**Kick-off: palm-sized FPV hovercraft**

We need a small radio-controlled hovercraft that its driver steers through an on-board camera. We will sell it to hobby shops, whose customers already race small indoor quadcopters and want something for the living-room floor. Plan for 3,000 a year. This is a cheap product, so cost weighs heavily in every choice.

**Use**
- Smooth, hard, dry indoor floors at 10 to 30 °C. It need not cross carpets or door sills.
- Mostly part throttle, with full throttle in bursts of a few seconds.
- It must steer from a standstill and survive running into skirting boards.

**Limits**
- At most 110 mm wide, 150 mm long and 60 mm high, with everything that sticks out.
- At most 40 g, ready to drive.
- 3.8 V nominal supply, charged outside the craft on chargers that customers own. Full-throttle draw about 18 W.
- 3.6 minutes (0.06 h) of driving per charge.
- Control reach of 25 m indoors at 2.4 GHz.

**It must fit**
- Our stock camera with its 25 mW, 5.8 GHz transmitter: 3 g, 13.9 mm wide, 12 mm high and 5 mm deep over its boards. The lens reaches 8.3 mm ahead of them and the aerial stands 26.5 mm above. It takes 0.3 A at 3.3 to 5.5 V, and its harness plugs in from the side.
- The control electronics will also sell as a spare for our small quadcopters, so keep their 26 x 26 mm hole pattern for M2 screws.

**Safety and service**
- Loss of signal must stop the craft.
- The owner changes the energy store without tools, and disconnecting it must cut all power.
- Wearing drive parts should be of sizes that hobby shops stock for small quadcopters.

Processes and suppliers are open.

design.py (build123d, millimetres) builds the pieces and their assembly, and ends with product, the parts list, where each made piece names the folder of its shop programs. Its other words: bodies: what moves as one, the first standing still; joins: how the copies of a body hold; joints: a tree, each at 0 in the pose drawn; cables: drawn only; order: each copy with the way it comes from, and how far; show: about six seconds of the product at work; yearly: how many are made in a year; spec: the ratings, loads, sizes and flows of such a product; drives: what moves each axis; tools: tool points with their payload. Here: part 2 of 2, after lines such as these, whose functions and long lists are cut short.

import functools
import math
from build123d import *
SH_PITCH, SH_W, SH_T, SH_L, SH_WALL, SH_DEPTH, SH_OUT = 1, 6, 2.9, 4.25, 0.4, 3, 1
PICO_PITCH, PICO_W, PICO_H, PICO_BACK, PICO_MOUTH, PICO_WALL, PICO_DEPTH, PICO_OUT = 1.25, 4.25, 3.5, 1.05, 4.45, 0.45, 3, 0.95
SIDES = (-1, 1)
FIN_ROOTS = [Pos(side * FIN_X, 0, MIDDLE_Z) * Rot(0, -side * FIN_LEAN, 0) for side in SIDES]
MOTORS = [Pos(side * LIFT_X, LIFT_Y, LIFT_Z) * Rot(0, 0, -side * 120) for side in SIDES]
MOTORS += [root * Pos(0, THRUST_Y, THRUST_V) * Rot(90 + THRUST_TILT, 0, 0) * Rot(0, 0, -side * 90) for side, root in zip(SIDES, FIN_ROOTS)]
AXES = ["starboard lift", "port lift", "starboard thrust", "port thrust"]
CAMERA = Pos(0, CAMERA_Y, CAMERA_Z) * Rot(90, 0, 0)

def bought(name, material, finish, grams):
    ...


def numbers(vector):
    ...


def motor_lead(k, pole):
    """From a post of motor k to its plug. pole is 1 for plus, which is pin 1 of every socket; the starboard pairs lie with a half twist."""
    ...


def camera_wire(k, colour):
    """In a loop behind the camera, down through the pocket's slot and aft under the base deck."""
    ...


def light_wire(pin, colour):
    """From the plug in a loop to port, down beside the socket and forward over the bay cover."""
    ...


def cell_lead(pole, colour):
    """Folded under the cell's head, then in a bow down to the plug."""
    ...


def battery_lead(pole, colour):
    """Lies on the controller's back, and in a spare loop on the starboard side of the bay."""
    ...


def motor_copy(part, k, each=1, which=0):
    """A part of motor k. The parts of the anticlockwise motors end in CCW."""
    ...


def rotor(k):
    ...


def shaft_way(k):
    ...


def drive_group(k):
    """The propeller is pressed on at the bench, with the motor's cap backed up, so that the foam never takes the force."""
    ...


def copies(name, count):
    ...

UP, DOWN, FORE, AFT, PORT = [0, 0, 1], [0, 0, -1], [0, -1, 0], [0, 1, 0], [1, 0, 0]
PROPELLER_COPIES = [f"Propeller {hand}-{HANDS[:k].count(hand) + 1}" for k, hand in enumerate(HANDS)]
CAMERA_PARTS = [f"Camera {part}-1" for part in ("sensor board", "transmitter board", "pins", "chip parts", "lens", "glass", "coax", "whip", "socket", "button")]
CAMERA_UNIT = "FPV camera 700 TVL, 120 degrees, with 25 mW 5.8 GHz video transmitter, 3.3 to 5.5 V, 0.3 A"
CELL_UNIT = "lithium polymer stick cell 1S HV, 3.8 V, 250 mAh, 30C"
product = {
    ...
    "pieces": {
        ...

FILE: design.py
        "Motor plug": bought("Molex PicoBlade 51021-0200 plug, 2 pins, 1.25 mm", "nylon, tinned brass", "white plastic", 0.04),
        "Light socket": bought("Molex PicoBlade 53048-0310 socket, 3 pins, 1.25 mm", "nylon, tinned brass", "white plastic", 0.08),
        "Light plug": bought("Molex PicoBlade 51021-0300 plug, 3 pins, 1.25 mm", "nylon, tinned brass", "white plastic", 0.05),
        "Camera sensor board": bought(CAMERA_UNIT, "FR4", "#1c1c1c plastic", 0.55),
        "Camera transmitter board": bought(CAMERA_UNIT, "FR4", "#1c1c1c plastic", 0.7),
        "Camera pins": bought(CAMERA_UNIT, "tinned brass", "tin", 0.04),
        "Camera chip parts": bought(CAMERA_UNIT, "ceramic", "#c9b48a plastic", 0.05),
        "Camera lens": bought(CAMERA_UNIT, "PC, glass", "#202124 plastic", 1.1),
        "Camera glass": bought(CAMERA_UNIT, "glass", "#5a504c plastic", 0.1),
        "Camera coax": bought(CAMERA_UNIT, "copper braid in FEP", "#d9a184 plastic", 0.2),
        "Camera whip": bought(CAMERA_UNIT, "silvered wire in PTFE", "#c9ccd0 plastic", 0.07),
        "Camera socket": bought(CAMERA_UNIT, "nylon, tinned brass", "white plastic", 0.15),
        "Camera button": bought(CAMERA_UNIT, "nylon", "dark grey plastic", 0.005),
        "Camera plug": bought("JST SH plug, 4 pins, 1.0 mm", "nylon, tinned brass", "white plastic", 0.05),
        "Cell pouch": bought(CELL_UNIT, "foil pouch, lithium polymer", "silver foil", 6.2),
        "Cell head": bought(CELL_UNIT, "tabs under polyimide tape", "#a85a1c plastic", 0.4),
        "Cell plug": bought("BT2.0 battery plug, 2 sleeves for 1.0 mm banana pins, 9 A", "nylon, gold-plated brass", "white plastic", 0.25),
        "Battery socket": bought("BT2.0 wire socket, 2 banana pins of 1.0 mm, 9 A", "nylon, gold-plated brass", "white plastic", 0.25),
    },
    "bodies": {"hull": ["Base deck-1"], **{axis + " rotor": [*rotor(k), PROPELLER_COPIES[k]] for k, axis in enumerate(AXES)}},
    "joins": [
        ["Base deck-1", "Cushion rim-1", "glue"],
        ["Middle deck-1", "Base deck-1", "glue"],
        ["Top deck-1", "Middle deck-1", "glue"],
        ["Bridge rib-1", "Top deck-1", "glue"],
        *[[fin, deck, "glue"] for fin in copies("Fin", 2) for deck in ("Base deck-1", "Top deck-1")],
        ["Bay cover-1", "Base deck-1", "glue"],
        *[[f"Skid ring-{n}", other, "glue"] for n in (1, 2) for other in ("Base deck-1", f"Skid sole-{n}")],
        *[[f"Motor wrap-{k + 1}", motor_copy("can", k), "glue"] for k in range(4)],
        *[[wrap, deck, "glue"] for wrap in copies("Motor wrap", 2) for deck in ("Base deck-1", "Middle deck-1")],  # a tight seat and a dab that twists free for a motor change
        *[[f"Motor wrap-{n + 2}", f"Fin-{n}", "glue"] for n in (1, 2)],
        *[[propeller, motor_copy("shaft", k), "press"] for k, propeller in enumerate(PROPELLER_COPIES)],
        # The tapes are double-sided and stick by themselves
        *[[tape, other, "glue"] for tape in (*copies("Controller tape", 4), "USB tape-1") for other in ("Controller-1", "Middle deck-1")],
        *[[tape, other, "glue"] for tape in copies("Light tape", 2) for other in ("Light board-1", "Top deck-1", "Middle deck-1")],
        *[["Camera tape-1", other, "glue"] for other in ("Camera sensor board-1", "Camera transmitter board-1", "Lens pad-1", "Base deck-1")],
        ["Camera tape-2", "Base deck-1", "glue"],
        *[["Camera backrest-1", other, "glue"] for other in ("Camera transmitter board-1", "Base deck-1")],
        *[["Lens pad-1", other, "glue"] for other in ("Camera sensor board-1", "Camera lens-1")],
        *[[part, "Controller-1", "solder"] for part in (*copies("Motor socket", 4), "Receiver aerial-1")],
        ["Light socket-1", "Light board-1", "solder"],
        # Plugs are pushed in and pulled out by hand
        *[[plug, socket, "press"] for plug, socket in zip(copies("Motor plug", 4), copies("Motor socket", 4))],
        ["Light plug-1", "Light socket-1", "press"],
        ["Camera plug-1", "Camera socket-1", "press"],
        ["Cell plug-1", "Battery socket-1", "press"],
        ["Battery socket-1", "Bay cover-1", "rests"],  # a free pigtail: it rises with the cell, and each hand takes one half of the pair
        ["Cell pouch-1", "Top deck-1", "clamp"],  # the slot's foam walls are the jaws; the cell lifts out by hand
    ],
    "joints": [{"name": axis, "type": "hinge", "on": "hull", "moves": axis + " rotor", "at": numbers(MOTORS[k].position), "axis": shaft_way(k)} for k, axis in enumerate(AXES)],
    # Direct drive: 0.7 mN m an ampere, about 1 A with the propeller, 2.5 A stalled, 50000 rpm without load
    # The 50 Pa cushion takes half the lift fans' thrust: 0.55 A and 0.45 W of heat in each, some 25 K on the can
    "drives": [{"joint": axis, "by": [motor_copy("can", k), motor_copy("shaft", k)], "rated": 0.0007, "peak": 0.0017, "speed": 300000, "brake": False} for k, axis in enumerate(AXES)],
    "tools": [{"on": "Camera tape-1", "at": numbers(CAMERA.position), "payload_kg": 0.003}],
    # Rails
    #   VBAT  3.5 to 4.35 V, 4.9 A at full throttle, from the cell (7.5 A steady, 15 A in bursts) through its 9 A BT2.0 plug, the battery lead and a 7 A slow fuse;
    #         a protection chip opens the cell's minus below 2.4 V
    #         The fuses and the cut-off are on the controller
    #   +5V   0.6 A, from the controller's step-up converter, which takes 0.9 A from the cell through its own 1.5 A fuse: camera, light board, 3.3 V regulator
    #         Its 2 A rectifier loses 0.2 W, on copper in the cushion's air: 45 K at most
    #   +3V3  0.11 A, from the regulator: processor, inertial sensor, receiver, overlay chip
    #   USB feeds +5V through a diode, for setting up, and a TVS array guards its data lines; it can't reach the cell, which is taken out and charged on a separate charger
    # Loads and inputs
    #   four motors, 1 A each: a low-side transistor and a freewheel diode each, two leads to a keyed PicoBlade plug
    #     the switches can't reverse, so each pair is one CW and one CCW motor, under the propeller of its hand
    #   camera, 0.3 A: red and black supply, yellow video out to the overlay chip, green video back to the transmitter
    #   light board, 0.17 A: red and black supply, white data, to a keyed PicoBlade plug at the stern
    #   inertial sensor and 2.4 GHz receiver: on the controller; the receiver's aerial is a wire in the cushion cavity
    # There are no brakes, encoders or stop button: disarming or loss of signal turns the transistors off; lifting the cell brings its plug out, and pulling that cuts everything
    "cables": [
        *[motor_lead(k, pole) for k in range(4) for pole in SIDES],
        *[camera_wire(k, colour) for k, colour in enumerate(("yellow", "green", "red", "black"))],
        *[light_wire(pin, colour) for pin, colour in enumerate(("white", "red", "black"), 1)],
        cell_lead(1, "red"), cell_lead(-1, "black"), battery_lead(1, "red"), battery_lead(-1, "black"),
    ],
    "order": [
        {"put": ["Cushion rim-1"]},
        *[{"put": [piece], "from": UP, "travel": 20} for piece in ("Base deck-1", "Middle deck-1", "Top deck-1", "Bridge rib-1")],
        *[{"put": [fin], "from": numbers(root.z_axis.direction), "travel": 25} for fin, root in zip(copies("Fin", 2), FIN_ROOTS)],
        *[{"put": copies(piece, 2), "from": DOWN, "travel": 15} for piece in ("Skid ring", "Skid sole")],
        # All soldering is done here, at the bench and before the tape: sockets, aerial, and the battery, light and camera leads, each with its plug crimped on
        {"group": "controller", "steps": [{"put": ["Controller-1"]}, {"put": [*copies("Motor socket", 4), "Receiver aerial-1"], "from": DOWN, "travel": 10},
                                          {"put": [*copies("Controller tape", 4), "USB tape-1"], "from": UP, "travel": 10}]},
        # The battery socket and the light plug go up through the hatch ahead of the controller, and the camera plug through the pocket's slot;
        # they wait above the deck on their leads, and are listed at the step where each is plugged in
        {"put": ["@controller"], "from": DOWN, "travel": 20},
        {"put": ["Camera tape-2"], "from": DOWN, "travel": 15},
        *[step for k in (2, 3, 0, 1) for step in (drive_group(k), {"put": [f"@{AXES[k]} drive"], "from": shaft_way(k), "travel": 20})],
        # Each plug comes on its motor's leads, and is fed through the hull ahead of the motor
        {"put": copies("Motor plug", 4)[:2], "path": [[0, -PICO_DEPTH - 0.5, 0], [0, 0, -15]]},
        {"put": copies("Motor plug", 4)[2:], "path": [[0, PICO_DEPTH + 0.5, 0], [0, 0, -15]]},
        {"put": ["Bay cover-1"], "from": DOWN, "travel": 15},
        {"put": copies("Light tape", 2), "from": AFT, "travel": 15},
        {"group": "light", "steps": [{"put": ["Light board-1"]}, {"put": ["Light socket-1"], "from": FORE, "travel": 10}]},
        {"put": ["@light"], "from": AFT, "travel": 15},
        {"put": ["Light plug-1"], "from": UP, "travel": 10},
        *[{"put": [piece], "from": UP, "travel": 20} for piece in ("Camera tape-1", "Lens pad-1")],
        {"group": "camera", "steps": [{"put": CAMERA_PARTS}, {"put": ["Camera plug-1"], "from": PORT, "travel": 10}]},
        {"put": ["@camera"], "from": UP, "travel": 20},
        {"put": ["Camera backrest-1"], "path": [[0, SH_T + 0.5, 0], [0, 0, 20]]},
        # The cell is plugged in above the deck; the pair and the spare lead go down the hatch, and the cell is pressed in over them
        {"group": "battery pair", "steps": [{"put": ["Battery socket-1"]}, {"put": ["Cell plug-1"], "from": PORT, "travel": 10}]},
        {"put": ["@battery pair"], "from": UP, "travel": 25},
        {"put": ["Cell pouch-1", "Cell head-1"], "from": UP, "travel": 10},
    ],
    "show": [
        {"light": True, "seconds": 0.5},
        {"move": {"starboard lift": 720, "port lift": -720}, "seconds": 1.5, "steady": True},
        {"move": {"starboard lift": 1800, "port lift": -1800, "starboard thrust": -1080, "port thrust": 1080}, "seconds": 2, "steady": True},
        {"move": {"starboard lift": 2340, "port lift": -2340, "starboard thrust": -1800, "port thrust": 1260}, "seconds": 1, "steady": True},
        {"move": {"starboard lift": 2880, "port lift": -2880, "starboard thrust": -1980, "port thrust": 1980}, "seconds": 1, "steady": True},
    ],
    "spec": {"size": [98, 135, 51], "grams": 35, "volts": 3.8, "watts": 18, "run_hours": 0.06},
}
